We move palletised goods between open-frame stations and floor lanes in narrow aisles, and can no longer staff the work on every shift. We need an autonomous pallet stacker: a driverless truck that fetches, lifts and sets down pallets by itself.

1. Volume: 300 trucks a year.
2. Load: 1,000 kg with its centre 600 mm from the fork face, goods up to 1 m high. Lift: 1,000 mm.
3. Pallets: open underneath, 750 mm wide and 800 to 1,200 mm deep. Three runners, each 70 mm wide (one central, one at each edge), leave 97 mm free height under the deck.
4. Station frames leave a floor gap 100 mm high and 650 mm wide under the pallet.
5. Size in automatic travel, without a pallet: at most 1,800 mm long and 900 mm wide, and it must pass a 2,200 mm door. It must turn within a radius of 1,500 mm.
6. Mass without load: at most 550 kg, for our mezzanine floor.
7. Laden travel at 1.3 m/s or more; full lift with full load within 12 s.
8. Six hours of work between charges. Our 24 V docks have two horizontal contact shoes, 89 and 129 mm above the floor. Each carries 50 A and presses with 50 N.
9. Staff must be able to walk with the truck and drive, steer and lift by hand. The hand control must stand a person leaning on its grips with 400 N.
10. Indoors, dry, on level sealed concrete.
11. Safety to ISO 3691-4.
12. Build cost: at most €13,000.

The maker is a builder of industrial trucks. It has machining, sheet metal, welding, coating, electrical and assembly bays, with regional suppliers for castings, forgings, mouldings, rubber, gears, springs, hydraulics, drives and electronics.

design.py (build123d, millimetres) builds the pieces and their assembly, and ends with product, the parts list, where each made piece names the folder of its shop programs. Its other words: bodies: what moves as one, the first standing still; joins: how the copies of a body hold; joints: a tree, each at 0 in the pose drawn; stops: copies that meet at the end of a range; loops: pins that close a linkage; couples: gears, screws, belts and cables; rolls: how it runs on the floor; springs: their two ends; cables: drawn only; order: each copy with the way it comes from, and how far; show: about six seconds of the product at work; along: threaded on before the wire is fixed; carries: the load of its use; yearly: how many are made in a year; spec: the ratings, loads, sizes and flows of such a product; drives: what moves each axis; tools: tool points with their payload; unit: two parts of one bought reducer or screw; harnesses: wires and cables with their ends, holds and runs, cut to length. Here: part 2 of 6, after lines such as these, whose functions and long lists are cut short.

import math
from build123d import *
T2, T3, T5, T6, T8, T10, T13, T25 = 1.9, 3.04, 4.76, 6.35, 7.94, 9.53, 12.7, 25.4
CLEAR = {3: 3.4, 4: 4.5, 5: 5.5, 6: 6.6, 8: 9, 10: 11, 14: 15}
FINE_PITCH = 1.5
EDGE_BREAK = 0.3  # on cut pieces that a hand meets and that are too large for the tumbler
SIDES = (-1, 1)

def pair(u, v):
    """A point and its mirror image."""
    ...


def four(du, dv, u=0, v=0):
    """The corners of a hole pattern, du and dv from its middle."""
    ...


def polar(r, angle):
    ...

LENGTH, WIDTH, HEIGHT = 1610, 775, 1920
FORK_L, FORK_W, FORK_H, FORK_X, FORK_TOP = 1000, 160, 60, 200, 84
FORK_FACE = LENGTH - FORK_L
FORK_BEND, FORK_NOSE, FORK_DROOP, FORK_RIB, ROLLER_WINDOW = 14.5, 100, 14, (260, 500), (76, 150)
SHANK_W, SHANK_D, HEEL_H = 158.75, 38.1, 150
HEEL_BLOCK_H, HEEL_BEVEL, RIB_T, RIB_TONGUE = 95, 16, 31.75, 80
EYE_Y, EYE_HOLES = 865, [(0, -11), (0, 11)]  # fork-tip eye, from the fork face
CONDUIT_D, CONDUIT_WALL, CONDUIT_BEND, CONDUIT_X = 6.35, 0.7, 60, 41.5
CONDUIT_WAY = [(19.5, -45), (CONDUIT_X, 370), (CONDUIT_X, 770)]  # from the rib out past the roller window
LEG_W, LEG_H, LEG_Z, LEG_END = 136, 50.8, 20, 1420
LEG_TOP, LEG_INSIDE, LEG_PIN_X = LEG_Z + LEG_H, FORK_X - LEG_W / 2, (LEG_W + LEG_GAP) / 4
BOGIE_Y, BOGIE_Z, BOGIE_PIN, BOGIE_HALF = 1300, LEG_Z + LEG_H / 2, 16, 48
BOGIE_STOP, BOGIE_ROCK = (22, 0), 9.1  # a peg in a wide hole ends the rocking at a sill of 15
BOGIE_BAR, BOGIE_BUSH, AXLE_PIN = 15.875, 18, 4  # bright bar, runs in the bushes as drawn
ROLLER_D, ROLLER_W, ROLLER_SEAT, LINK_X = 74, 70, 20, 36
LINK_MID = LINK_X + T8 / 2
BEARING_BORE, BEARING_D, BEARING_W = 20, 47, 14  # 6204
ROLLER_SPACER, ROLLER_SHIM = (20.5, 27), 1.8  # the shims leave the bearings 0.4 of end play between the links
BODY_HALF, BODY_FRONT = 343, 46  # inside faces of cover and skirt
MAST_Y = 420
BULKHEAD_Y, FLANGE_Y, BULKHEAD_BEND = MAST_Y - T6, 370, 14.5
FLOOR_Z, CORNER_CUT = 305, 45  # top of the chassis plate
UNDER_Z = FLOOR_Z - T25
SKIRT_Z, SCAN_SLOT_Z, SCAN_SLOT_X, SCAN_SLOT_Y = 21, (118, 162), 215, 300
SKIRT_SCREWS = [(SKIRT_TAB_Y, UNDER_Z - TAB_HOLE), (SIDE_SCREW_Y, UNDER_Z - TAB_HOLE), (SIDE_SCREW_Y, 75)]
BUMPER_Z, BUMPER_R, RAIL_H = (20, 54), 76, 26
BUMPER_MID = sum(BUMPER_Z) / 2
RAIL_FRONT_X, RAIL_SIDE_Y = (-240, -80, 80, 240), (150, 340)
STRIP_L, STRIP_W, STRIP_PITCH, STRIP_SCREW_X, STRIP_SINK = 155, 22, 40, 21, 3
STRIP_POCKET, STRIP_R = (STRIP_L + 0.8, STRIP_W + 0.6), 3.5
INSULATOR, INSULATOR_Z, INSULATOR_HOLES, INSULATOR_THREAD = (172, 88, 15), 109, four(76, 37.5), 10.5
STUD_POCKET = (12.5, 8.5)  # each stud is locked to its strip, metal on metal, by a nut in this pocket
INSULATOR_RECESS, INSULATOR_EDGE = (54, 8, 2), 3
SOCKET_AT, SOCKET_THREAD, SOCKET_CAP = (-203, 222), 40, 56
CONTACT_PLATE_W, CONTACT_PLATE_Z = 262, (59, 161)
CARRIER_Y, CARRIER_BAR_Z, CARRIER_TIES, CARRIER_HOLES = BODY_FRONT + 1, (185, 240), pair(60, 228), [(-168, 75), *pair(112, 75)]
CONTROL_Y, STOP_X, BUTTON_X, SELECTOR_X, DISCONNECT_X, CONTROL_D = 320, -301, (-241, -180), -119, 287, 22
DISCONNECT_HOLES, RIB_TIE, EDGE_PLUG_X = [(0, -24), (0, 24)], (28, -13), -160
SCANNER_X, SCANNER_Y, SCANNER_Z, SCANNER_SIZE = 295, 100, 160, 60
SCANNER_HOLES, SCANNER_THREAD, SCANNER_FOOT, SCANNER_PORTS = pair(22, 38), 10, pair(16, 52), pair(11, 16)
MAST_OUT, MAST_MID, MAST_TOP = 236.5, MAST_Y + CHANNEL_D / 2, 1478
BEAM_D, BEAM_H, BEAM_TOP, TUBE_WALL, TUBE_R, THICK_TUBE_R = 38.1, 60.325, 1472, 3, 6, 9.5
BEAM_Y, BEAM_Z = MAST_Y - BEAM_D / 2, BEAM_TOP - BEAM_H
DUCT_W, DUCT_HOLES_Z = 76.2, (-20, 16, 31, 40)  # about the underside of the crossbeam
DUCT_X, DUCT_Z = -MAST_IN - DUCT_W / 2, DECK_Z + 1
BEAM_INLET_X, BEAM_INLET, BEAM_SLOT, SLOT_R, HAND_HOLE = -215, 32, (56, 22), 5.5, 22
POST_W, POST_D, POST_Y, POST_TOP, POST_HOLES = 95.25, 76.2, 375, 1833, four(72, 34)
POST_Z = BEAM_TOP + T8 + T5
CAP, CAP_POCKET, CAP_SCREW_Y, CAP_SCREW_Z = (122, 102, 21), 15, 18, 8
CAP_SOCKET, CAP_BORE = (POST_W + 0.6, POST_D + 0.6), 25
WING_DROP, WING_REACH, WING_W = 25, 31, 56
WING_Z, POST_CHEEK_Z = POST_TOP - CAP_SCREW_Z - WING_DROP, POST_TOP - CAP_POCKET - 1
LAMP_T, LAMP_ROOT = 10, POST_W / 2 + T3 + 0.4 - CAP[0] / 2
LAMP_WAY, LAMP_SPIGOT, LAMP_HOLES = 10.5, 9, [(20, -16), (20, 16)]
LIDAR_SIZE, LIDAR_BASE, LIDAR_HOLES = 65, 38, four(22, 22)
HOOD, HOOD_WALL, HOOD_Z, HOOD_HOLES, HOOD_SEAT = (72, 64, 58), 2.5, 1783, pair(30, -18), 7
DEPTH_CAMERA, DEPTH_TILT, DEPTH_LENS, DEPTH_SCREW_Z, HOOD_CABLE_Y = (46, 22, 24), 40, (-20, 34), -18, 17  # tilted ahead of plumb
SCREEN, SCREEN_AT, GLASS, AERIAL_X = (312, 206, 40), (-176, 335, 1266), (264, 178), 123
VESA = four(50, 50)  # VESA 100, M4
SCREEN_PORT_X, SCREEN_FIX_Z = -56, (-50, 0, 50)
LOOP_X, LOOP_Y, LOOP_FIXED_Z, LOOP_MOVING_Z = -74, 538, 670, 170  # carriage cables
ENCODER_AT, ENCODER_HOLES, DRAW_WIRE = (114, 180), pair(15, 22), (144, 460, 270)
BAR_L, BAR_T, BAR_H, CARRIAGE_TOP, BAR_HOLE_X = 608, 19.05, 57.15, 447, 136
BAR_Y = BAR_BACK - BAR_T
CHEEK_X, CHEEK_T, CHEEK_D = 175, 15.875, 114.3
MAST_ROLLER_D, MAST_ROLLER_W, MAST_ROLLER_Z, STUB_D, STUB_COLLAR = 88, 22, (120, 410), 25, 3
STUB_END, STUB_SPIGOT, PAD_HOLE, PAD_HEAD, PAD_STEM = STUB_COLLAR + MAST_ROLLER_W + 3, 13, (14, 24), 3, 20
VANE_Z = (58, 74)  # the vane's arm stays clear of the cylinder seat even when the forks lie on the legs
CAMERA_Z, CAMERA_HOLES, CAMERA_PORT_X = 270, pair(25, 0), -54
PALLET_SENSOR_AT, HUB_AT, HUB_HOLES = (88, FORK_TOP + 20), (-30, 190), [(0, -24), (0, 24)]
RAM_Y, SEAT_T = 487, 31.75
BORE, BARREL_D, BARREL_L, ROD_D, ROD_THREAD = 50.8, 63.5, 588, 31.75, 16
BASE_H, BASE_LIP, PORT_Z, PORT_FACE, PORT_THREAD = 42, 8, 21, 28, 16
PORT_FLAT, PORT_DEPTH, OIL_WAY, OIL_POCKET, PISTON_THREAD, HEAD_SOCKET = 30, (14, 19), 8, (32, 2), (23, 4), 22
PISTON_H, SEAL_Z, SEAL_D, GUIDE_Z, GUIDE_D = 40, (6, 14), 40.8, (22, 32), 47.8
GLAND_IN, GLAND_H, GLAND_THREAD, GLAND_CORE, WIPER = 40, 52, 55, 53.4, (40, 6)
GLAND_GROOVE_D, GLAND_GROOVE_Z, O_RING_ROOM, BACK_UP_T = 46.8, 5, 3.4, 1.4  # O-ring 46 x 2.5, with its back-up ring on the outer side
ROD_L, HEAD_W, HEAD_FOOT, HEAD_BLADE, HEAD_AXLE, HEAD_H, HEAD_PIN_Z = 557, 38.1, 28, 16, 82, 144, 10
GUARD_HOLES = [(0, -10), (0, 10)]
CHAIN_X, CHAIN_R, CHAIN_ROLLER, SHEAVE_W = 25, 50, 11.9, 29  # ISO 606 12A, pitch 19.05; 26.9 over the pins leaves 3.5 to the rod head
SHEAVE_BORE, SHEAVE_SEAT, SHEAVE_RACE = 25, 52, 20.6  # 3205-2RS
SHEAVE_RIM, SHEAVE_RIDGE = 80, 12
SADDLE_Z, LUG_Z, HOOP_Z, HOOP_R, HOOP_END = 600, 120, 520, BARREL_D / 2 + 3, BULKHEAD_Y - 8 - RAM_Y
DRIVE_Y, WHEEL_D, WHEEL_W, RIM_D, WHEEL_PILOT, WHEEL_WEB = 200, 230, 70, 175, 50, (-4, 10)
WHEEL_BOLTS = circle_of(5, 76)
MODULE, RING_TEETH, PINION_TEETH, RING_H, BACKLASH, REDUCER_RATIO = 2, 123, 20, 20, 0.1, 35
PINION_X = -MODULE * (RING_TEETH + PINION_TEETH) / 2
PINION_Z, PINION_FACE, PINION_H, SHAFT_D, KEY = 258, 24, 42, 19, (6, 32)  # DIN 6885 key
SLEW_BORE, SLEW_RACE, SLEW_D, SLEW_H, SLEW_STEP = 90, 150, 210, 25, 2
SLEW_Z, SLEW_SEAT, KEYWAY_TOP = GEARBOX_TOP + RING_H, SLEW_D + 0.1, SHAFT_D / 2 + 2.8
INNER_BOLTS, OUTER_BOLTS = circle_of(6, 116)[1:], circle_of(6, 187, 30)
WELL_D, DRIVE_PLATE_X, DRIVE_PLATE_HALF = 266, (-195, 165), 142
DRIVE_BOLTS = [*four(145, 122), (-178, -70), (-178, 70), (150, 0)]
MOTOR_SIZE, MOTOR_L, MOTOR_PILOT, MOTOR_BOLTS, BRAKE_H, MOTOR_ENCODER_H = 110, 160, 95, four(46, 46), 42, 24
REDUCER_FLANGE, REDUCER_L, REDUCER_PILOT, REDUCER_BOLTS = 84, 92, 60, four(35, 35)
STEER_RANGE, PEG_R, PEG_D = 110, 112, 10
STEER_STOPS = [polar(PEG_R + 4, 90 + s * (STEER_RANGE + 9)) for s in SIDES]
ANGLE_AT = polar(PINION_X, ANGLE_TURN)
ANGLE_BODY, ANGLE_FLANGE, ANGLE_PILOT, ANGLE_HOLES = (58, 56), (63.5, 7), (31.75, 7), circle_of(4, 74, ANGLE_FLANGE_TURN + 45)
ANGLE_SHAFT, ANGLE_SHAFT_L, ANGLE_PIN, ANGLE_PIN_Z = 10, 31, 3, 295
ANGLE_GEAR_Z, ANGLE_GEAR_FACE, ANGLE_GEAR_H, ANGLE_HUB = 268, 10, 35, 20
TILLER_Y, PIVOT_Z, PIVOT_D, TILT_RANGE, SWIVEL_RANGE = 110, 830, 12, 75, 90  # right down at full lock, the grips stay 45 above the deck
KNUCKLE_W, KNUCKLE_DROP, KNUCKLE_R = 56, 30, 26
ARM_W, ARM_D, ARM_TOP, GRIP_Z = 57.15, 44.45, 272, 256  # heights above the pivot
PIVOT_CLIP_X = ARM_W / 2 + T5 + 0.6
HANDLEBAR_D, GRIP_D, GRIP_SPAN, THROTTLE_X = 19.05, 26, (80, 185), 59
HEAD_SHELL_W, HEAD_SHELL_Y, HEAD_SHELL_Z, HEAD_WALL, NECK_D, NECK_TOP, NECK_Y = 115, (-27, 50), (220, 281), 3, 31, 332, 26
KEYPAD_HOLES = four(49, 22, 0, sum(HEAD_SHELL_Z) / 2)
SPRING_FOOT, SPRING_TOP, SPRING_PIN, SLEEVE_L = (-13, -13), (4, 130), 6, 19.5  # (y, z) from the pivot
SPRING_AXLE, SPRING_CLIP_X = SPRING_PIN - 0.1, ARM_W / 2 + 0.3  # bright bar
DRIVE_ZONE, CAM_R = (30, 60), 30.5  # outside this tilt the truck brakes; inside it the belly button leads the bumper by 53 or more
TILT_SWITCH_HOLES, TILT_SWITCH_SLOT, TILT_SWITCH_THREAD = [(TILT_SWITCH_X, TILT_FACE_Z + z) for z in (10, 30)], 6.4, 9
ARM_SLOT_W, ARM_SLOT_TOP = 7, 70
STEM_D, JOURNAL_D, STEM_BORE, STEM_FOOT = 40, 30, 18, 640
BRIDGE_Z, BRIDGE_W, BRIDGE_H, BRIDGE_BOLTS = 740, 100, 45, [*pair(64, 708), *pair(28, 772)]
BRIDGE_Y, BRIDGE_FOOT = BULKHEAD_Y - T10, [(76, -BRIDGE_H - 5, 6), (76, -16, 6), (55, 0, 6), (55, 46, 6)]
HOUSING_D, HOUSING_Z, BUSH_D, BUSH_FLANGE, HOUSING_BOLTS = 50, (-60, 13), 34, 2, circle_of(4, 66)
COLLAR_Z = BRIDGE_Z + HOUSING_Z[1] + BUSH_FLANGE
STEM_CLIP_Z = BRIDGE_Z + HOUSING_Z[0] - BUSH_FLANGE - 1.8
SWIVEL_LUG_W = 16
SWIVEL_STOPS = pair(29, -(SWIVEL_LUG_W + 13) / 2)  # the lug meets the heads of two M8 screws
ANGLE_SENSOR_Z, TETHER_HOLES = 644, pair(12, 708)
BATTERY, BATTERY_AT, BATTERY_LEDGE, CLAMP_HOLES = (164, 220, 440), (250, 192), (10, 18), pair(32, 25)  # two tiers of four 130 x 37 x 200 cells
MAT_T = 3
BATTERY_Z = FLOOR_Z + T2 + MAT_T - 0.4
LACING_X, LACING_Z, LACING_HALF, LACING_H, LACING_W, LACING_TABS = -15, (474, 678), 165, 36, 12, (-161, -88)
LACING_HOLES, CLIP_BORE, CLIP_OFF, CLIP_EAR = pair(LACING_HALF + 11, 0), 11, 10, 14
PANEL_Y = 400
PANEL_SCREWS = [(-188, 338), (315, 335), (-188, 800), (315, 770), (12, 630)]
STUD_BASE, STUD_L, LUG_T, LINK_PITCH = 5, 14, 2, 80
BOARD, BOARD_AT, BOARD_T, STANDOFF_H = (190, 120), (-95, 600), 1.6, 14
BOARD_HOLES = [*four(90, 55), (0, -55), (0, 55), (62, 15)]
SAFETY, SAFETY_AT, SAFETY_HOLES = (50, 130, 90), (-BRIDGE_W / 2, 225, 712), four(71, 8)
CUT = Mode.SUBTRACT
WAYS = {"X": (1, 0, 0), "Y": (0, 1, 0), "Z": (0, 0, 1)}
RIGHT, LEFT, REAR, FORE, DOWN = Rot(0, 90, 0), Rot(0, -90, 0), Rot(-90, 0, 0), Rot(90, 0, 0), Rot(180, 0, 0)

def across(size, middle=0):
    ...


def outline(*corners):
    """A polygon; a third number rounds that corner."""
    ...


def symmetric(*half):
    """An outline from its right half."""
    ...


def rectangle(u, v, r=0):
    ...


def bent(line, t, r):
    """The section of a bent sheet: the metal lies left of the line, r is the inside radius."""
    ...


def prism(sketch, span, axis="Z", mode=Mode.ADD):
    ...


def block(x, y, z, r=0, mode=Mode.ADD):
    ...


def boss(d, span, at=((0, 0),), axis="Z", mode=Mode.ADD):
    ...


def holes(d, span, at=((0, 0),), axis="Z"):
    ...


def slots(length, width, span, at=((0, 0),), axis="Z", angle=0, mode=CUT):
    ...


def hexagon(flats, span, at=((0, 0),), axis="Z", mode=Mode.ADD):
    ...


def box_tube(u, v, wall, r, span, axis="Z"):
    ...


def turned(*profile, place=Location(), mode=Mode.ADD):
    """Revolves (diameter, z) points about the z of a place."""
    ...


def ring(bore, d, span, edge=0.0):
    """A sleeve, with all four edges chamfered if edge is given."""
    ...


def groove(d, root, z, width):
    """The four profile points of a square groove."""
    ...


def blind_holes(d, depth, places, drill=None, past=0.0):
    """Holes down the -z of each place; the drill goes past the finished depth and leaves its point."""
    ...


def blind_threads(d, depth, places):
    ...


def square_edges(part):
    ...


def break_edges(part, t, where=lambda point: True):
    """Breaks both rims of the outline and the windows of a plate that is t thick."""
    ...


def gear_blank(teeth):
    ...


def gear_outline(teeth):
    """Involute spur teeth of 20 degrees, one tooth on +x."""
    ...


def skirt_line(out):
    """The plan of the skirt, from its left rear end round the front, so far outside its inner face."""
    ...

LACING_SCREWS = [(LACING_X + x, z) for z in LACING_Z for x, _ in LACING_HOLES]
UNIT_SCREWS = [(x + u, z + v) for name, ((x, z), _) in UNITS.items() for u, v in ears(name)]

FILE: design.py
def make_upper_skirt(brushed=True):  # folded apart from the lower skirt, then butt-welded and ground flush
    with BuildPart() as part:
        prism(bent(skirt_line(T3), T3, 3.2), (SCAN_SLOT_Z[1], UNDER_Z - 1))
        holes(SOCKET_CAP + 3, (0, BODY_FRONT), [SOCKET_AT], "Y")
        holes(8, across(WIDTH), SKIRT_SCREWS[:2], "X")
        if brushed:
            break_edges(part, T3)
    return part.part


def make_lower_skirt(brushed=True):
    front = (0, BODY_FRONT)
    with BuildPart() as part:
        prism(bent(skirt_line(T3), T3, 3.2), (SKIRT_Z, SCAN_SLOT_Z[1]))
        for s in SIDES:
            block((s * SCAN_SLOT_X, s * WIDTH), (0, SCAN_SLOT_Y), SCAN_SLOT_Z, mode=CUT)
        prism(rectangle(across(CONTACT_PLATE_W + 3), (CONTACT_PLATE_Z[0] - 1.5, UNDER_Z), 3), front, "Y", CUT)
        holes(16, front, [(EDGE_PLUG_X, BUMPER_MID)], "Y")
        holes(6.2, front, [(x, BUMPER_MID) for x in RAIL_FRONT_X], "Y")
        holes(6.2, across(WIDTH), [(y, BUMPER_MID) for y in RAIL_SIDE_Y], "X")
        holes(8, across(WIDTH), SKIRT_SCREWS[2:], "X")
        if brushed:
            break_edges(part, T3)
    return part.part


def make_bumper_rail():
    with BuildPart() as part:
        prism(bent(skirt_line(T3 + T5), T5, 5), across(RAIL_H))
        holes(10, (0, BODY_FRONT), [(EDGE_PLUG_X, 0)], "Y")
        holes(5, (0, BODY_FRONT), [(x, 0) for x in RAIL_FRONT_X], "Y")
        holes(5, across(WIDTH), [(y, 0) for y in RAIL_SIDE_Y], "X")
    return part.part


def make_contact_carrier():
    """Hangs strips and socket on the chassis, so that the skirt comes off without their cables."""
    half, leg, left = CONTACT_PLATE_W / 2 - 4, 94, SOCKET_AT[0] - 35
    with BuildPart() as part:
        prism(bent([(CARRIER_Y + 40, UNDER_Z), (CARRIER_Y, UNDER_Z), (CARRIER_Y, CONTACT_PLATE_Z[0] + 6)], T5, 5), (left, half), "X")
        for x, z in (((-WIDTH, -half), (0, CARRIER_BAR_Z[0])), ((-leg, leg), (0, CARRIER_BAR_Z[0])), ((-leg, leg), (CARRIER_BAR_Z[1], FLOOR_Z))):
            prism(rectangle(x, z, 6), (0, DRIVE_Y), "Y", CUT)
        holes(SOCKET_THREAD + 0.5, (0, DRIVE_Y), [SOCKET_AT], "Y")
        slots(12, 6, (0, DRIVE_Y), CARRIER_TIES, "Y")
        holes(7, (UNDER_Z - T5, UNDER_Z), CARRIER_HOLES)
    return part.part


def make_contact_plate():
    """Drawn as seen from the drive end, about the insulator's middle."""
    with BuildPart() as part:
        block(across(CONTACT_PLATE_W), [z - INSULATOR_Z for z in CONTACT_PLATE_Z], (-T3, 0), 2)
        block(across(110), across(72), (-T3, 0), 6, CUT)
        holes(CLEAR[4] + 0.5, (-T3, 0), INSULATOR_HOLES)
    return part.part


def make_insulator():
    w, h, t = INSULATOR
    with BuildPart() as part:
        block(across(w), across(h), (0, t))
        fillet(part.faces().sort_by(Axis.Z)[-1].edges(), INSULATOR_EDGE)
        slots(*INSULATOR_RECESS[:2], (t - INSULATOR_RECESS[2], t))
        for y in across(STRIP_PITCH):
            block(across(STRIP_POCKET[0]), across(STRIP_POCKET[1], y), (t - STRIP_SINK, t), STRIP_R, CUT)
        holes(CLEAR[6], (0, t), four(STRIP_SCREW_X, STRIP_PITCH / 2))
        holes(STUD_POCKET[0], (t - STUD_POCKET[1], t), four(STRIP_SCREW_X, STRIP_PITCH / 2))
        blind_threads(4, INSULATOR_THREAD, [Pos(*p) * DOWN for p in INSULATOR_HOLES])
    return part.part


def make_charging_strip():
    with BuildPart() as part:
        block(across(STRIP_L), across(STRIP_W), (-T5, 0), STRIP_R)
        with Locations(*pair(STRIP_SCREW_X, 0)):
            CounterSinkHole(CLEAR[6] / 2, 6.7, counter_sink_angle=90)
    return part.part


def make_scanner_bracket():
    back, top = SCANNER_SIZE / 2, UNDER_Z - SCANNER_Z
    with BuildPart() as part:
        prism(bent([(back + 34, top), (back, top), (back, 28)], T3, 3.2), across(SCANNER_SIZE), "X")
        slots(8, CLEAR[4], (back, back + T3), SCANNER_HOLES, "Y", 90)  # slotted, to level the scan plane
        holes(7, (top - T3, top), SCANNER_FOOT)
    return part.part


# =========================== Lidar post and screen ===========================
def make_post_flange():
    with BuildPart() as part:
        block(across(174), across(96), (0, T5), 4)
        holes(7, (0, T5), POST_HOLES)
        block(across(POST_W - 16), across(POST_D - 2 * T5), (0, T5), 6, CUT)
    return part.part


def make_post():
    h = POST_TOP - POST_Z
    with BuildPart() as part:
        box_tube(POST_W, POST_D, T5, THICK_TUBE_R, (0, h))
        holes(5, across(POST_W), pair(CAP_SCREW_Y, h - CAP_SCREW_Z), "X")
        holes(LAMP_WAY, across(POST_W), [(0, WING_Z - LAMP_T / 2 - POST_Z)], "X")  # for the lamps' plugs
        holes(24, (-POST_D, 0), [(0, HOOD_Z - POST_Z + HOOD_CABLE_Y)], "Y")
        holes(4, (-POST_D, 0), [(x, HOOD_Z - POST_Z + z) for x, z in HOOD_HOLES], "Y")
    return part.part


def make_post_cheek():
    with BuildPart() as part:
        prism(rectangle(across(50), (-44, 0), 3), across(T3), "X")
        holes(LAMP_WAY, across(T3), [(0, WING_Z - LAMP_T / 2 - POST_CHEEK_Z)], "X")
    return part.part


def make_post_cap():
    """z = 0 is the floor of the pocket, which rests on the post."""
    w, d, h = CAP
    with BuildPart() as part:
        block(across(w), across(d), (-CAP_POCKET, h - CAP_POCKET))
        block(*map(across, CAP_SOCKET), (-CAP_POCKET, 0), TUBE_R, CUT)
        holes(CAP_BORE, (0, h))
        holes(CLEAR[4], (0, h), LIDAR_HOLES)
        holes(CLEAR[5], across(w), pair(CAP_SCREW_Y, -CAP_SCREW_Z), "X")
    return part.part


def make_wing():
    with BuildPart() as part:
        prism(bent([(0, 7), (0, -WING_DROP), (WING_REACH, -WING_DROP)], T3, 3.2), across(WING_W), "Y")
        holes(CLEAR[5], (0, T3), pair(CAP_SCREW_Y, 0), "X")
        holes(3, (-WING_DROP, T3 - WING_DROP), LAMP_HOLES)
    return part.part


def make_camera_hood():
    """z points away from the post. The camera sits in a slanted pocket and looks out of the underside, from 10 to 70 degrees ahead of plumb."""
    (w, h, d), (cw, ch, cd), (lens_y, lens_z) = HOOD, DEPTH_CAMERA, DEPTH_LENS
    slanted = Pos(*DEPTH_LENS) * Rot(0, 0, 90 - DEPTH_TILT)
    screw = [tuple((slanted * Pos(0, DEPTH_SCREW_Z)).position)[:2]]
    side, inner = outline((h / 2, 0), (h / 2, d, 7), (-h / 2 + 6, d, 2), (-h / 2, 8, 3), (-h / 2, 0)), h / 2 - HOOD_WALL
    with BuildPart() as part:
        prism(side, across(w), "X")
        # Open toward the post, with a sleeve round the camera and bosses for the screws
        prism(outline((inner, 0), (inner, d - HOOD_WALL, 4.5), (6 - inner, d - HOOD_WALL), (-inner, 8), (-inner, 0)), across(w - 2 * HOOD_WALL), "X", CUT)
        prism(slanted * rectangle(across(ch + 2 * HOOD_WALL), (-cd - HOOD_WALL, h)), across(cw + 2 * HOOD_WALL), "X")
        boss(11.5, (0, d), HOOD_HOLES)
        boss(11.5, across(w), screw, "X")
        prism(side, across(w), "X", Mode.INTERSECT)
        # Pocket, window and room for the plug
        prism(slanted * rectangle(across(ch + 0.5), (-cd, h)), across(cw + 0.4), "X", CUT)
        block(across(cw + 0.4), (-h, lens_y + 7), (lens_z, d - 3), mode=CUT)
        prism(slanted * rectangle(across(17), (-cd - 26, 0)), across(20), "X", CUT)
        holes(24, (0, 16), [(0, HOOD_CABLE_Y)])
        holes(CLEAR[3], across(w), screw, "X")
        for s in SIDES:
            holes(6.5, (s * (cw / 2 + 5), s * w), screw, "X")
        holes(CLEAR[4], (0, d), HOOD_HOLES)
        holes(8, (HOOD_SEAT, d), HOOD_HOLES)
    return part.part


def make_screen_bracket():
    side, duct = DUCT_X - DUCT_W / 2 - T6 - SCREEN_AT[0], BEAM_Y - SCREEN_AT[1]
    with BuildPart() as part:
        prism(bent([(side, duct + 14), (side, 0), (64, 0)], T6, 8), across(130))
        holes(CLEAR[4], (0, T6), VESA, "Y")
        holes(24, (0, T6), [(SCREEN_PORT_X, 0)], "Y")
        holes(CLEAR[5], (side, side + T6), [(duct, z) for z in SCREEN_FIX_Z], "X")
    return part.part


# =========================== Carriage: one MIG weldment, with its thrust pads ===========================
def make_fork_blade():
    """An inverted channel with a drooping nose; the origin is on its top, at the fork face."""
    half, shoulder, flat = FORK_W / 2, FORK_L - FORK_NOSE, FORK_W / 2 - FORK_BEND - T6
    with BuildPart() as part:
        prism(bent([(half, -FORK_H), (half, 0), (-half, 0), (-half, -FORK_H)], T6, FORK_BEND), (BAR_Y - FORK_FACE, shoulder), "Y")
        # Tapered flanges and nose
        prism(outline((shoulder - 90, -FORK_H), (shoulder, -FORK_H), (shoulder, 16 - FORK_H)), across(FORK_W), "X", CUT)
        knee = shoulder + 36
        reach = polar(12, -FORK_DROOP)
        prism(bent([(knee + reach[0], reach[1]), (knee, 0), (shoulder - 10, 0)], T6, FORK_BEND), across(2 * flat), "X")
        nose, length = Plane(Pos(0, knee, 0) * Rot(-FORK_DROOP, 0, 0)), (FORK_L - knee) / math.cos(math.radians(FORK_DROOP))
        extrude(nose * symmetric((flat, 12), (flat - 18, length, 25)), amount=T6, dir=-nose.z_dir)
        block(across(ROLLER_WINDOW[0]), across(ROLLER_WINDOW[1], BOGIE_Y - FORK_FACE), (-T6, 0), 8, CUT)  # the load rollers rock up into it
        block(across(RIB_T + 2), (2 * (BAR_Y - FORK_FACE), RIB_TONGUE + 10), (-T6, 0), 5, CUT)  # the rib's tongue is welded in from both sides
        with Locations(*[(x, EYE_Y + y) for x, y in EYE_HOLES]):
            CounterSinkHole(CLEAR[4] / 2, 4.5, counter_sink_angle=90)
    return part.part


def make_heel_block():
    """At the rated load its face bears 54 MPa, the weld's throat 38 and the blade at the weld's toe 83: over a million lifts each."""
    half = SHANK_D / 2
    with BuildPart() as part:
        block(across(SHANK_W), across(SHANK_D), (0, HEEL_BLOCK_H))
        prism(outline((half - HEEL_BEVEL, 0), (half, 0), (half, HEEL_BEVEL)), across(SHANK_W), "X", CUT)  # filled with weld
    return part.part


def make_fork_shank():
    with BuildPart() as part:
        box_tube(SHANK_W, SHANK_D, T5, THICK_TUBE_R, (HEEL_BLOCK_H, CARRIAGE_TOP - FORK_TOP - T3))
    return part.part


def make_heel_plate():
    """Ties the blade's flange to the side of heel block and shank, and bears under the lower bar."""
    back, seat = BAR_Y - FORK_FACE, FORK_BEND + T6
    with BuildPart() as part:
        prism(outline((back, -35), (0, -35, 8), (0, HEEL_H, 8), (-SHANK_D, HEEL_H, 8), (-SHANK_D, seat), (back, seat)), across(T10), "X")
    return part.part


def make_fork_rib(brushed=True):
    """With it the blade bears three times its rated load; lowered, it lies in the leg's window."""
    back = BAR_Y - FORK_FACE
    with BuildPart() as part:
        prism(outline((back, 0), (back, -FORK_H), (FORK_RIB[0], -FORK_H, 20), (FORK_RIB[1], -24, 5), (FORK_RIB[1], -T6),
                      (RIB_TONGUE + T6, -T6), (RIB_TONGUE, 0)), across(RIB_T), "X")
        if brushed:
            break_edges(part, RIB_T)
    return part.part


def make_shank_cap():
    with BuildPart() as part:
        block(across(SHANK_W - 5), across(SHANK_D - 5), (0, T3), 7)
        holes(5.5, (0, T3))  # vents the weldment
    return part.part


def make_fork_conduit():
    with BuildPart() as part:
        with BuildLine() as path:
            FilletPolyline(*CONDUIT_WAY, radius=CONDUIT_BEND)
        with BuildSketch(Plane((*CONDUIT_WAY[-1], 0), z_dir=WAYS["Y"])):
            Circle(CONDUIT_D / 2)
            Circle(CONDUIT_D / 2 - CONDUIT_WALL, mode=CUT)
        sweep(path=path.line)
    return part.part


def make_lower_bar(brushed=True):
    with BuildPart() as part:
        block(across(BAR_L), (0, BAR_T), (0, BAR_H))
        holes(15, (0, BAR_T), [(PALLET_SENSOR_AT[0], PALLET_SENSOR_AT[1] - FORK_TOP)], "Y")  # for the pallet sensor's lead
        if brushed:
            chamfer(square_edges(part), EDGE_BREAK)
    return part.part


def make_upper_bar(brushed=True):
    with BuildPart() as part:
        block(across(BAR_L), (0, BAR_T), (-BAR_H, 0))
        holes(15, (0, BAR_T), pair(BAR_HOLE_X, -BAR_H / 2), "Y")
        if brushed:
            chamfer(square_edges(part), EDGE_BREAK)
    return part.part


def make_edge_strip():
    with BuildPart() as part:
        block(across(BAR_T / 2), (0, BAR_T), (0, CARRIAGE_TOP - FORK_TOP - 2 * BAR_H))
    return part.part


def make_carriage_cheek(brushed=True):
    with BuildPart() as part:
        block(across(CHEEK_T), (-CHEEK_D, 0), (FORK_TOP, CARRIAGE_TOP))
        holes(STUB_D, across(CHEEK_T), [(MAST_MID - BAR_Y, z) for z in MAST_ROLLER_Z], "X")
        holes(6, across(CHEEK_T), [(DRAW_WIRE[1] - BAR_Y, DRAW_WIRE[2])], "X")
        if brushed:
            chamfer(square_edges(part), EDGE_BREAK)
    return part.part


def make_roller_stub():
    seat, spigot = STUB_D - 0.02, STUB_D - 0.1
    with BuildPart() as part:
        turned((0, -STUB_SPIGOT), (spigot - 2, -STUB_SPIGOT), (spigot, 1 - STUB_SPIGOT), (spigot, 0), (34, 0), (34, STUB_COLLAR), (seat, STUB_COLLAR),
               *groove(seat, 23.9, STUB_COLLAR + MAST_ROLLER_W, 1.3), (seat, STUB_END - 0.5), (seat - 1, STUB_END), (0, STUB_END))  # DIN 471 groove
        holes(PAD_HOLE[0], (STUB_END - PAD_HOLE[1], STUB_END))
        holes(8, (-STUB_SPIGOT, STUB_END))
    return part.part


def make_thrust_pad():
    """Bronze, on the channel's greased web; a set screw through the stub pushes it out, from between the cheeks.
    A rated pallet 100 off centre puts 3.4 kN on it: 10 MPa on its face, 120 under the screw's tip."""
    stem = PAD_HOLE[0] - 0.05
    with BuildPart() as part:
        turned((0, PAD_STEM), (stem - 2, PAD_STEM), (stem, PAD_STEM - 1), (stem, 0), (22, 0), (22, -PAD_HEAD), (0, -PAD_HEAD))
    return part.part


def make_centre_plate(brushed=True):
    sheet = (0, T5)
    with BuildPart() as part:
        prism(symmetric((72, FORK_TOP + 20, 3), (72, FORK_TOP - 18, 3), (110, FORK_TOP - 18, 3), (110, 188, 3), (73, 188, 3), (73, CARRIAGE_TOP - 20)),
              sheet, "Y")
        slots(56, 7, sheet, pair(49, 336), "Y", 90)
        holes(7, sheet, [(x, 374) for x in (-14, 0, 14)], "Y")
        # Seats of the pallet camera, pallet sensor and sensor hub
        holes(22, sheet, [(CAMERA_PORT_X, CAMERA_Z)], "Y")
        holes(CLEAR[4], sheet, [(x, CAMERA_Z + z) for x, z in CAMERA_HOLES], "Y")
        holes(12, sheet, [PALLET_SENSOR_AT], "Y")
        holes(4, sheet, [(HUB_AT[0] + x, HUB_AT[1] + z) for x, z in HUB_HOLES], "Y")
        if brushed:
            break_edges(part, T5)
    return part.part


def make_chain_lug():
    with BuildPart() as part:
        prism(symmetric((42, 32, 4), (54, BAR_Y - RAM_Y)), (0, T10))
        holes(2 * HOOP_R + 12, (0, T10))
        holes(CLEAR[14], (0, T10), pair(CHAIN_X, CHAIN_R))
    return part.part


def make_switch_vane():
    """Carries the moving end of the cable loop, and damps the upper limit switch at full lift."""
    tip, (low, high) = MAST_Y + 7 - BAR_Y, VANE_Z
    with BuildPart() as part:
        prism(outline((0, 70), (0, LOOP_MOVING_Z + 16, 4), (-36, LOOP_MOVING_Z + 16, 4), (-36, high, 10), (tip, high, 3), (tip, low, 3), (-18, low)),
              (-T5, 0), "X")
        holes(4, (-T5, 0), [(LOOP_Y - CLIP_EAR - BAR_Y, LOOP_MOVING_Z)], "X")
    return part.part


# =========================== Load rollers ===========================
def make_bogie_link():
    drop = ROLLER_D / 2 - BOGIE_Z
    with BuildPart() as part:
        prism(symmetric((BOGIE_HALF + 19, drop - 19, 15), (BOGIE_HALF + 19, drop + 17, 15), (16, 19, 30)), across(T8), "X")
        holes(BOGIE_BUSH, across(T8), axis="X")
        holes(BOGIE_PIN, across(T8), pair(BOGIE_HALF, drop), "X")
        holes(15, across(T8), [BOGIE_STOP], "X")
        holes(AXLE_PIN, across(ROLLER_D), [(0, y) for y in across(2 * BOGIE_HALF)])
    return part.part


def make_roller_axle():
    """It stands still, so it slips through the inner rings and into the links; with its spring pins driven out, the roller comes away."""
    seat, end, tip = BEARING_BORE - 0.04, BOGIE_PIN - 0.04, LINK_X + T8
    half = [(seat, LINK_X - 0.5), (seat - 1, LINK_X), (end, LINK_X), (end, tip - 0.6), (end - 1.2, tip), (0, tip)]
    with BuildPart() as part:
        turned(*[(d, -z) for d, z in reversed(half)], *half)
        holes(AXLE_PIN, across(seat), [(0, s * LINK_MID) for s in SIDES], "X")
    return part.part


def make_roller_spacer():
    """Lies between the inner rings, so that the second bearing is pressed home on both rings at once, over a mandrel."""
    with BuildPart() as part:
        ring(*ROLLER_SPACER, across(2 * ROLLER_SEAT))
    return part.part


def make_bogie_pin():
    d, tip = BOGIE_BAR, LEG_W / 2
    with BuildPart() as part:
        turned((0, -tip), (d - 2, -tip), (d, 1 - tip), (d, tip - 1), (d - 2, tip), (0, tip))
        holes(5, across(d), [(0, LEG_PIN_X)], "X")
    return part.part


# =========================== Lift cylinder ===========================
def make_cylinder_base():
    """The pocket in its top lets the oil under the piston when that is right down."""
    lip, top = BORE - 0.3, BASE_H + BASE_LIP
    floor = top - OIL_POCKET[1]
    with BuildPart() as part:
        turned((0, -15), (17.6, -15), (19.6, -14), (19.6, 0), (BARREL_D - 2, 0), (BARREL_D, 1), (BARREL_D, BASE_H - 3), (BARREL_D - 6, BASE_H),
               (lip, BASE_H), (lip, top - 1), (lip - 2, top), (OIL_POCKET[0], top), (OIL_POCKET[0], floor), (0, floor))
        block(across(BARREL_D), (-BARREL_D, -PORT_FACE), across(PORT_FLAT, PORT_Z), mode=CUT)
        blind_holes(PORT_THREAD, PORT_DEPTH[0], [Pos(0, -PORT_FACE, PORT_Z) * FORE], PORT_THREAD - FINE_PITCH, PORT_DEPTH[1])  # ISO 9974 port, M16 x 1.5
        holes(OIL_WAY, (PORT_Z, top))
    return part.part


def make_barrel():
    """Honed tube; the room above the piston breathes through a small hole."""
    with BuildPart() as part:
        turned((BORE, 0), (BARREL_D, 0), (BARREL_D, BARREL_L), (GLAND_THREAD, BARREL_L), (GLAND_THREAD, BARREL_L - 20),
               (GLAND_CORE, BARREL_L - 20), (GLAND_CORE, BARREL_L - 23), (BORE, BARREL_L - 27))
        holes(3, (0, BARREL_D), [(0, BARREL_L - GLAND_IN - 3)], "X")
    return part.part


def make_piston():
    d = BORE - 0.4
    with BuildPart() as part:
        turned((0, 0), (d - 2, 0), (d, 1), *groove(d, SEAL_D, SEAL_Z[0], SEAL_Z[1] - SEAL_Z[0]),
               *groove(d, GUIDE_D, GUIDE_Z[0], GUIDE_Z[1] - GUIDE_Z[0]),
               (d, PISTON_H - 1), (d - 2, PISTON_H), (0, PISTON_H))
        blind_holes(ROD_THREAD, PISTON_THREAD[0], [Pos(0, 0, PISTON_H)], ROD_THREAD - FINE_PITCH, PISTON_THREAD[1])
    return part.part


def make_piston_rod():
    """Screwed into the piston with thread lock."""
    spigot = HEAD_SOCKET - 0.06
    with BuildPart() as part:
        turned((0, -20), (ROD_THREAD - 2.4, -20), (ROD_THREAD, -18.8), (ROD_THREAD, -3), (ROD_THREAD - 2.4, -3), (ROD_THREAD - 2.4, 0), (ROD_D, 0),
               (ROD_D, ROD_L - 3), (ROD_D - 2, ROD_L), (spigot, ROD_L), (spigot, ROD_L + 17), (spigot - 2, ROD_L + 18), (0, ROD_L + 18))
        holes(5, across(ROD_D), [(0, ROD_L + HEAD_PIN_Z)], "X")
    return part.part


def make_gland():
    """Guides the rod and stops the piston; screwed in with thread lock. Its seal bears the relief pressure, should oil pass the piston."""
    pilot, guide = BORE - 0.2, ROD_D + 0.1
    with BuildPart() as part:
        turned((guide, 1), (guide + 2, 0), (pilot - 2, 0), (pilot, 1), *groove(pilot, GLAND_GROOVE_D, GLAND_GROOVE_Z, O_RING_ROOM + BACK_UP_T),
               (pilot, 22), (GLAND_THREAD - 2.4, 22), (GLAND_THREAD, 23.2),
               (GLAND_THREAD, GLAND_IN - 3), (52.6, GLAND_IN - 3), (52.6, GLAND_IN),
               (BARREL_D, GLAND_IN), (BARREL_D, GLAND_H - 1), (BARREL_D - 2, GLAND_H),
               (WIPER[0], GLAND_H), (WIPER[0], GLAND_H - WIPER[1]), (guide, GLAND_H - WIPER[1]))
        blind_holes(5, 6, [Pos(x, y, GLAND_H) for x, y in pair(26, 0)])  # for a pin spanner
    return part.part


def make_rod_head():
    with BuildPart() as part:
        prism(symmetric((HEAD_W / 2, 0), (HEAD_W / 2, HEAD_FOOT), (HEAD_BLADE / 2, HEAD_FOOT), (HEAD_BLADE / 2, HEAD_H)), across(HEAD_W), "Y")
        holes(SHEAVE_BORE, across(HEAD_W), [(0, HEAD_AXLE)], "X")
        blind_holes(HEAD_SOCKET, 20, [DOWN])
        holes(5, across(HEAD_W), [(0, HEAD_PIN_Z)], "X")
        blind_threads(6, 12, [Pos(x, y, HEAD_H) for x, y in GUARD_HOLES])
    return part.part


def make_sheave_axle():
    d, clip = SHEAVE_BORE + 0.01, CHAIN_X + SHEAVE_RACE / 2
    half = [*groove(d, 23.9, clip, 1.3), (d, clip + 3.2), (d - 1.6, clip + 4), (0, clip + 4)]  # DIN 471 groove
    with BuildPart() as part:
        turned(*[(dia, -z) for dia, z in reversed(half)], *half)
    return part.part


def make_sheave_spacer():
    with BuildPart() as part:
        ring(SHEAVE_BORE + 0.5, 32, (HEAD_BLADE / 2, CHAIN_X - SHEAVE_RACE / 2))
    return part.part


def make_sheave(grinding_stock=0.0):
    """The chain's rollers ride on the hardened ridge, which runs between its inner plates."""
    ridge, rim, bore = 2 * CHAIN_R - CHAIN_ROLLER, SHEAVE_RIM, SHEAVE_SEAT - 2 * grinding_stock
    side, flank, seat = SHEAVE_W / 2, SHEAVE_RIDGE / 2, SHEAVE_RACE / 2
    half = [(ridge, flank - 1), (ridge - 2, flank), (rim + 1.2, flank), (rim, flank + 0.6), (rim, side - 1), (rim - 2, side)]
    with BuildPart() as part:
        turned((46, -side), *[(d, -z) for d, z in reversed(half)], *half, (SHEAVE_SEAT + 1, side), (bore, side - 0.5 - grinding_stock),
               *groove(bore, 55, seat + 2.15, -2.15), (bore, -seat), (46, -seat))  # DIN 472 groove
    return part.part


def make_chain_guard():
    with BuildPart() as part:
        prism(bent([(52, T2 - 25), (27, T2), (-27, T2), (-52, T2 - 25)], T2, 2), across(2 * CHAIN_X + SHEAVE_W + 2), "X")
        holes(CLEAR[6], (0, T2), GUARD_HOLES)
    return part.part


def make_hoop():
    """A U-bolt that draws the barrel into its saddle."""
    with BuildPart() as part:
        with BuildLine() as path:
            Line((HOOP_R, HOOP_END), (HOOP_R, 0))
            CenterArc((0, 0), HOOP_R, 0, 180)
            Line((-HOOP_R, 0), (-HOOP_R, HOOP_END))
        with BuildSketch(Plane((HOOP_R, HOOP_END, 0), z_dir=(0, 1, 0))):
            Circle(3)
        sweep(path=path.line)
    return part.part

# =========================== Drive and steering unit ===========================
def make_drive_plate():
    through = (0, T13)
    with BuildPart() as part:
        block(DRIVE_PLATE_X, across(2 * DRIVE_PLATE_HALF), through, 12)
        holes(SLEW_SEAT, (0, SLEW_STEP))
        holes(MOTOR_PILOT, through)
        holes(REDUCER_PILOT, through, [(PINION_X, 0)])
        holes(ANGLE_PILOT[0], through, [ANGLE_AT])
        holes(4, through, [(ANGLE_AT[0] + u, ANGLE_AT[1] + v) for u, v in ANGLE_HOLES])
        holes(CLEAR[10], through, DRIVE_BOLTS)
        holes(CLEAR[8], through, OUTER_BOLTS)
        holes(8, through, MOTOR_BOLTS)
        holes(6, through, [(PINION_X + x, y) for x, y in REDUCER_BOLTS])
        holes(10, through, STEER_STOPS)
        holes(12, through, [(0, PEG_R + 2)])
    return part.part


def make_ring_gear(teeth=True):
    with BuildPart() as part:
        prism(gear_outline(RING_TEETH) if teeth else gear_blank(RING_TEETH), (0, RING_H))
        turned((0, 0), (SLEW_BORE + 2, 0), (SLEW_BORE, 1), (SLEW_BORE, RING_H - 1), (SLEW_BORE + 2, RING_H), (0, RING_H), mode=CUT)
        holes(CLEAR[8], (0, RING_H), INNER_BOLTS)
        holes(PEG_D, (0, RING_H), [(0, PEG_R)])
    return part.part


def make_pinion(teeth=True):
    with BuildPart() as part:
        prism(gear_outline(PINION_TEETH) if teeth else gear_blank(PINION_TEETH), (0, PINION_FACE))
        turned((0, PINION_FACE), (34, PINION_FACE), (34, PINION_H - 1), (32, PINION_H), (0, PINION_H))
        holes(SHAFT_D, (0, PINION_H))
        block((0, KEYWAY_TOP), across(KEY[0]), (0, PINION_H), mode=CUT)
    return part.part


def make_encoder_gear(teeth=True):
    with BuildPart() as part:
        prism(gear_outline(PINION_TEETH) if teeth else gear_blank(PINION_TEETH), (0, ANGLE_GEAR_FACE))
        turned((0, ANGLE_GEAR_FACE), (ANGLE_HUB, ANGLE_GEAR_FACE), (ANGLE_HUB, ANGLE_GEAR_H - 1), (ANGLE_HUB - 2, ANGLE_GEAR_H), (0, ANGLE_GEAR_H))
        holes(ANGLE_SHAFT, (0, ANGLE_GEAR_H))
        holes(ANGLE_PIN, across(ANGLE_HUB), [(0, ANGLE_PIN_Z - ANGLE_GEAR_Z)], "Y")
    return part.part


def make_wheel_hub():
    side, well = WHEEL_W / 2, RIM_D - 20
    with BuildPart() as part:
        turned((WHEEL_PILOT, WHEEL_WEB[0]), (well - 8, WHEEL_WEB[0]), (well, WHEEL_WEB[0] - 4), (well, -side), (RIM_D - 3, -side), (RIM_D, 3 - side),
               (RIM_D, side - 3), (RIM_D - 3, side), (well, side), (well, WHEEL_WEB[1] + 4), (well - 8, WHEEL_WEB[1]),
               (WHEEL_PILOT + 2, WHEEL_WEB[1]), (WHEEL_PILOT, WHEEL_WEB[1] - 1))
        holes(CLEAR[10], WHEEL_WEB, WHEEL_BOLTS)
    return part.part


# =========================== Tiller ===========================
def make_tiller_bridge():
    half = BRIDGE_W / 2
    with BuildPart() as part:
        prism(bent([(half, -BRIDGE_H), (half, 0), (-half, 0), (-half, -BRIDGE_H)], T5, 5), (-46, BRIDGE_Y - T6 - TILLER_Y), "Y")
        holes(HOUSING_D + 0.4, (-T5, 0))
        holes(CLEAR[6], (-T5, 0), HOUSING_BOLTS)
        holes(4, (0, half), [(y, z - BRIDGE_Z) for y, z in TETHER_HOLES], "X")
        holes(4, (-half, 0), [(SAFETY_AT[1] - TILLER_Y + y, SAFETY_AT[2] - BRIDGE_Z + z) for y, z in SAFETY_HOLES], "X")
    return part.part


def make_bridge_foot():
    with BuildPart() as part:
        prism(symmetric(*BRIDGE_FOOT), (-T6, 0), "Y")
        holes(CLEAR[8], (-T6, 0), [(x, z - BRIDGE_Z) for x, z in BRIDGE_BOLTS], "Y")
    return part.part


def make_bridge_pad():
    with BuildPart() as part:
        prism(symmetric(*BRIDGE_FOOT), (-T10, 0), "Y")
        holes(8, (-T10, 0), [(x, z - BRIDGE_Z) for x, z in BRIDGE_BOLTS], "Y")
    return part.part


def make_stem_housing():
    foot, top = HOUSING_Z
    with BuildPart() as part:
        turned((BUSH_D, foot + 0.5), (BUSH_D + 1, foot), (HOUSING_D - 2, foot),
               (HOUSING_D, foot + 1), (HOUSING_D, 0), (80, 0), (80, top - 0.5), (79, top),
               (BUSH_D + 1, top), (BUSH_D, top - 0.5))
        holes(CLEAR[6], (0, top), HOUSING_BOLTS)
        holes(8, (0, top), SWIVEL_STOPS)
    return part.part


def make_tiller_stem():
    """z = 0 is the collar that rides on the upper bush."""
    journal, foot, top = JOURNAL_D - 0.06, STEM_FOOT - COLLAR_Z, PIVOT_Z - KNUCKLE_DROP - COLLAR_Z
    with BuildPart() as part:
        turned((STEM_BORE, foot + 1), (STEM_BORE + 2, foot), (journal - 2, foot),
               (journal, foot + 1), *groove(journal, 28.6, STEM_CLIP_Z - COLLAR_Z, 1.6),
               (journal, 0), (STEM_D, 0), (STEM_D, top - 3), (STEM_D - 6, top), (STEM_BORE + 2, top), (STEM_BORE, top - 1))
    return part.part


def make_swivel_lug():
    with BuildPart() as part:
        block(across(SWIVEL_LUG_W), (0, 40), (0, T10), 3)
        holes(STEM_D, (0, T10))
    return part.part


def make_knuckle():
    """A clevis on the stem. The arm's end meets the top of its ears when upright, and their front when pulled right down."""
    half, nose = KNUCKLE_W / 2, 90 + TILT_RANGE
    stop, down = Vector(*polar(KNUCKLE_R, nose)), Vector(*polar(1, nose + 90))
    high, low, relief = stop + down * 6, stop + down * 20, Vector(*polar(KNUCKLE_R - 1, nose)) + down * 2
    crown = polar((KNUCKLE_R - 1) / math.cos(math.radians(TILT_RANGE / 2)), 90 + TILT_RANGE / 2)
    with BuildPart() as part:
        prism(bent([(-half, KNUCKLE_R), (-half, -KNUCKLE_DROP), (half, -KNUCKLE_DROP), (half, KNUCKLE_R)], T5, 5), (low.X, 24), "Y")
        prism(outline((low.X, low.Y), (high.X, high.Y), (relief.X, relief.Y), (*crown, KNUCKLE_R - 1), (2, KNUCKLE_R - 1), (6, KNUCKLE_R),
                      (low.X, KNUCKLE_R)), across(KNUCKLE_W), "X", CUT)
        holes(PIVOT_D, across(KNUCKLE_W), axis="X")
        holes(SPRING_PIN, across(KNUCKLE_W), [SPRING_FOOT], "X")
        holes(STEM_BORE + 2, (-KNUCKLE_DROP, T5 - KNUCKLE_DROP))
    return part.part


def make_tilt_cam():
    """Stands proud of the knuckle, and lies under the tiller switch's face only while the arm is in its driving zone."""
    first, last = (90 + angle for angle in DRIVE_ZONE)
    with BuildPart() as part:
        boss(2 * CAM_R, (-T10, 0), axis="X")
        prism(outline(polar(9, first), polar(2 * CAM_R, first), polar(2 * CAM_R, last), polar(9, last)), (-T10, 0), "X", Mode.INTERSECT)
    return part.part


def make_tiller_arm():
    with BuildPart() as part:
        box_tube(ARM_W, ARM_D, TUBE_WALL, TUBE_R, (KNUCKLE_R, ARM_TOP))
        holes(SPRING_PIN, across(ARM_W), [SPRING_TOP], "X")
        holes(19.5, across(ARM_W), [(0, GRIP_Z)], "X")
        holes(5, across(ARM_D), [(0, GRIP_Z)], "Y")
        slots(ARM_SLOT_TOP, ARM_SLOT_W, (-ARM_D, 0), [(0, ARM_SLOT_TOP / 2)], "Y", 90)
        slots(TILT_SWITCH_SLOT, CLEAR[3], (-ARM_D, 0), TILT_SWITCH_HOLES, "Y", 90)  # to set the switch's gap
        holes(16, (0, ARM_D), [(12, GRIP_Z - 20)], "Y")  # lets the lead into the head
    return part.part


def make_arm_cheek():
    with BuildPart() as part:
        prism(symmetric((17, -20, 15), (15, 57, 3)), across(T5), "X")
        holes(PIVOT_D, across(T5), axis="X")
    return part.part


def make_pivot_pin():
    d, clip = PIVOT_D - 0.06, PIVOT_CLIP_X
    half = [*groove(d, 9, clip, 1.15), (d, clip + 2.7), (d - 2, clip + 3.7), (0, clip + 3.7)]  # DIN 6799 groove
    with BuildPart() as part:
        turned(*[(dia, -z) for dia, z in reversed(half)], *half)
    return part.part


def make_gas_spring_axle():
    d, clip = SPRING_AXLE, SPRING_CLIP_X
    half = [*groove(d, 5, clip, 0.8), (d, clip + 1.8), (d - 1, clip + 2.3), (0, clip + 2.3)]  # DIN 6799 groove
    with BuildPart() as part:
        turned(*[(dia, -z) for dia, z in reversed(half)], *half)
    return part.part


def make_eye_sleeve():
    with BuildPart() as part:
        ring(SPRING_PIN + 0.2, 9, (0, SLEEVE_L))
    return part.part


def make_handlebar():
    with BuildPart() as part:
        boss(HANDLEBAR_D, across(2 * GRIP_SPAN[1] - 8), axis="X")
        holes(HANDLEBAR_D - 2 * TUBE_WALL, across(2 * GRIP_SPAN[1]), axis="X")
        holes(5, across(HANDLEBAR_D), axis="Y")
    return part.part


def make_tiller_head():
    """A shell that slips over the arm; the keypad closes its back, and its neck carries the belly button."""
    (y0, y1), (z0, z1), wall = HEAD_SHELL_Y, HEAD_SHELL_Z, HEAD_WALL
    with BuildPart() as part:
        prism(rectangle(across(HEAD_SHELL_W), HEAD_SHELL_Z, 8), HEAD_SHELL_Y, "Y")
        fillet(part.faces().sort_by(Axis.Y)[0].edges(), 4)
        turned((0, z1 - 1), (NECK_D + 6, z1 - 1), (NECK_D - 3, z1 + 6), (NECK_D, NECK_TOP), (0, NECK_TOP), place=Pos(0, NECK_Y))
        prism(rectangle(across(HEAD_SHELL_W - 2 * wall), (z0 + wall, z1 - wall), 5), (y0 + wall, y1), "Y", CUT)
        boss(12, (y0 + wall, y1), KEYPAD_HOLES, "Y")
        holes(2.3, (y1 - 12, y1), KEYPAD_HOLES, "Y")
        block(across(ARM_W + 0.6), across(ARM_D + 0.6), (z0, z0 + wall), TUBE_R, CUT)
        holes(19.5, across(HEAD_SHELL_W), [(0, GRIP_Z)], "X")
        holes(6, across(HEAD_SHELL_W), [(15, GRIP_Z)], "X")
        holes(CONTROL_D + 0.2, (z1 - wall, NECK_TOP), [(0, NECK_Y)])
        holes(CONTROL_D + 2, (z1 - wall, NECK_TOP - wall), [(0, NECK_Y)])
    return part.part


# =========================== Electrics ===========================
def make_battery_tray():
    half = BATTERY[0] / 2 + 0.3 + T2
    with BuildPart() as part:
        prism(bent([(-half, 30), (-half, 0), (half, 0), (half, 30)], T2, 2), across(BATTERY[1]), "Y")
    return part.part


def make_battery_mat():
    with BuildPart() as part:
        block(across(BATTERY[0] - 8), across(BATTERY[1] - 4), (0, MAT_T), 5)
    return part.part


def make_battery_clamp():
    ledge, high = BATTERY_LEDGE[0] + 1, BATTERY_Z - FLOOR_Z + BATTERY_LEDGE[1]
    with BuildPart() as part:
        prism(bent([(0.2, high), (ledge, high), (ledge, 0), (ledge + 23, 0)], T2, 2), across(90), "X")
        holes(7, (0, T2), CLAMP_HOLES)
    return part.part


def make_panel():
    """Drawn as seen from the drive end: y is the height, z points forward."""
    sheet = (-T5, 0)
    with BuildPart() as part:
        prism(outline((-200, 325, 5), (327, 325, 5), (327, 798, 5), (80, 798, 5), (80, 685, 5), (-92, 685, 5), (-92, 812, 5), (-200, 812, 5)), sheet)
        holes(7, sheet, PANEL_SCREWS)
        holes(20, sheet, pair(HOOP_R, HOOP_Z))  # a socket reaches the hoop nuts
        holes(4, sheet, UNIT_SCREWS + LACING_SCREWS)
        holes(4.2, sheet, [(BOARD_AT[0] + x, BOARD_AT[1] + y) for x, y in BOARD_HOLES])
    return part.part


def make_lacing_bar():
    foot = [(LACING_HALF, LACING_H - T2), (LACING_HALF, 0), (LACING_HALF + 19, 0)]
    with BuildPart() as part:
        prism(bent([*[(-x, z) for x, z in reversed(foot)], *foot], T2, 2), across(LACING_W), "Y")
        for x in LACING_TABS:
            prism(Pos(x - LACING_X, 0) * symmetric((3, 0), (3, 18), (5, 18), (5, 22)), (LACING_H - T2, LACING_H))
        holes(5, (0, T2), LACING_HOLES)
    return part.part


def make_panel_spacer():
    with BuildPart() as part:
        ring(CLEAR[6], 15, (0, BULKHEAD_Y - PANEL_Y - T5))
    return part.part


def make_io_board():
    with BuildPart() as part:
        block(across(BOARD[0]), across(BOARD[1]), (0, BOARD_T))
        holes(3.2, (0, BOARD_T), BOARD_HOLES)
    return part.part


def make_bus_link():
    with BuildPart() as part:
        slots(LINK_PITCH + 22, 22, (0, T3), angle=90, mode=Mode.ADD)
        holes(CLEAR[8], (0, T3), [(0, y) for y in across(LINK_PITCH)])
    return part.part


# =========================== Standard parts ===========================
def make_screw(standard, d, length):
    with BuildPart() as part:
        tip = [(0, -length), (0.8 * d, -length), (d, 0.1 * d - length)]
        if standard == "ISO4762":
            head, top, key = {4: 7, 5: 8.5, 6: 10, 8: 13, 10: 16}[d], d, {4: 3, 5: 4, 6: 5, 8: 6, 10: 8}[d]
            turned(*tip, (d, 0), (head, 0), (head, 0.9 * d), (0.9 * head, d), (0, d))
        elif standard == "ISO10642":
            top, key = 0, {4: 2.5, 6: 4}[d]
            turned(*tip, (d, -0.62 * d), (2.24 * d, 0), (0, 0))
        elif standard == "TAPPING":
            top, key = 0.8 * d, 2
            turned((0, -length), (d, d - length), (d, 0), (1.9 * d, 0), (1.9 * d, top, 1.2), (0, top))
        else:
            head, top, key = {3: 5.7, 4: 7.6, 5: 9.5, 6: 10.5}[d], 0.55 * d, {3: 2, 4: 2.5, 5: 3, 6: 4}[d]
            turned(*tip, (d, 0), (head, 0), (head, 0.15 * top), (0.85 * head, 0.6 * top), (0.55 * head, top), (0, top))
        hexagon(key, (top - 0.35 * d, top), mode=CUT)
    return part.part


def make_nut(d, flats, height):
    with BuildPart() as part:
        hexagon(flats, (0, height))
        holes(d, (0, height))
    return part.part


def make_ring(bore, d, height):
    """A washer, shim, seal or bearing ring."""
    with BuildPart() as part:
        ring(bore, d, (0, height))
    return part.part


def make_circlip(bore, d, thick, gap):
    with BuildPart() as part:
        ring(bore, d, (0, thick))
        block((0, d), across(gap), (0, thick), mode=CUT)
    return part.part


def make_pin(d, length, bore):  # a spring pin as it sits in its hole, some 0.5 under its free size; the slit is left out
    with BuildPart() as part:
        turned((bore, 0), (d - 1, 0), (d, 0.6), (d, length - 0.6), (d - 1, length), (bore, length))
    return part.part


def make_key():
    with BuildPart() as part:
        slots(KEY[1], KEY[0], (SHAFT_D / 2 - 3.5, SHAFT_D / 2 + 2.5), axis="X", angle=90, mode=Mode.ADD)
    return part.part


def make_gland_seal():
    with BuildPart() as part:
        Torus(24.25, 1.25)
    return part.part


def make_stem_bush():
    with BuildPart() as part:
        turned((JOURNAL_D + 0.04, -14), (BUSH_D + 0.04, -14), (BUSH_D + 0.04, 0), (42, 0), (42, BUSH_FLANGE), (JOURNAL_D + 0.04, BUSH_FLANGE))
    return part.part


def make_grommet():
    with BuildPart() as part:
        turned((10, -2), (36, -2), (36, 0), (32, 0), (32, T6), (36, T6), (36, T6 + 2), (10, T6 + 2))
    return part.part


def make_seat_grommet():
    with BuildPart() as part:
        slots(BEAM_SLOT[0] + 0.6, BEAM_SLOT[1] + 0.6, (0, T8), mode=Mode.ADD)
        holes(10.5, (0, T8))
    return part.part
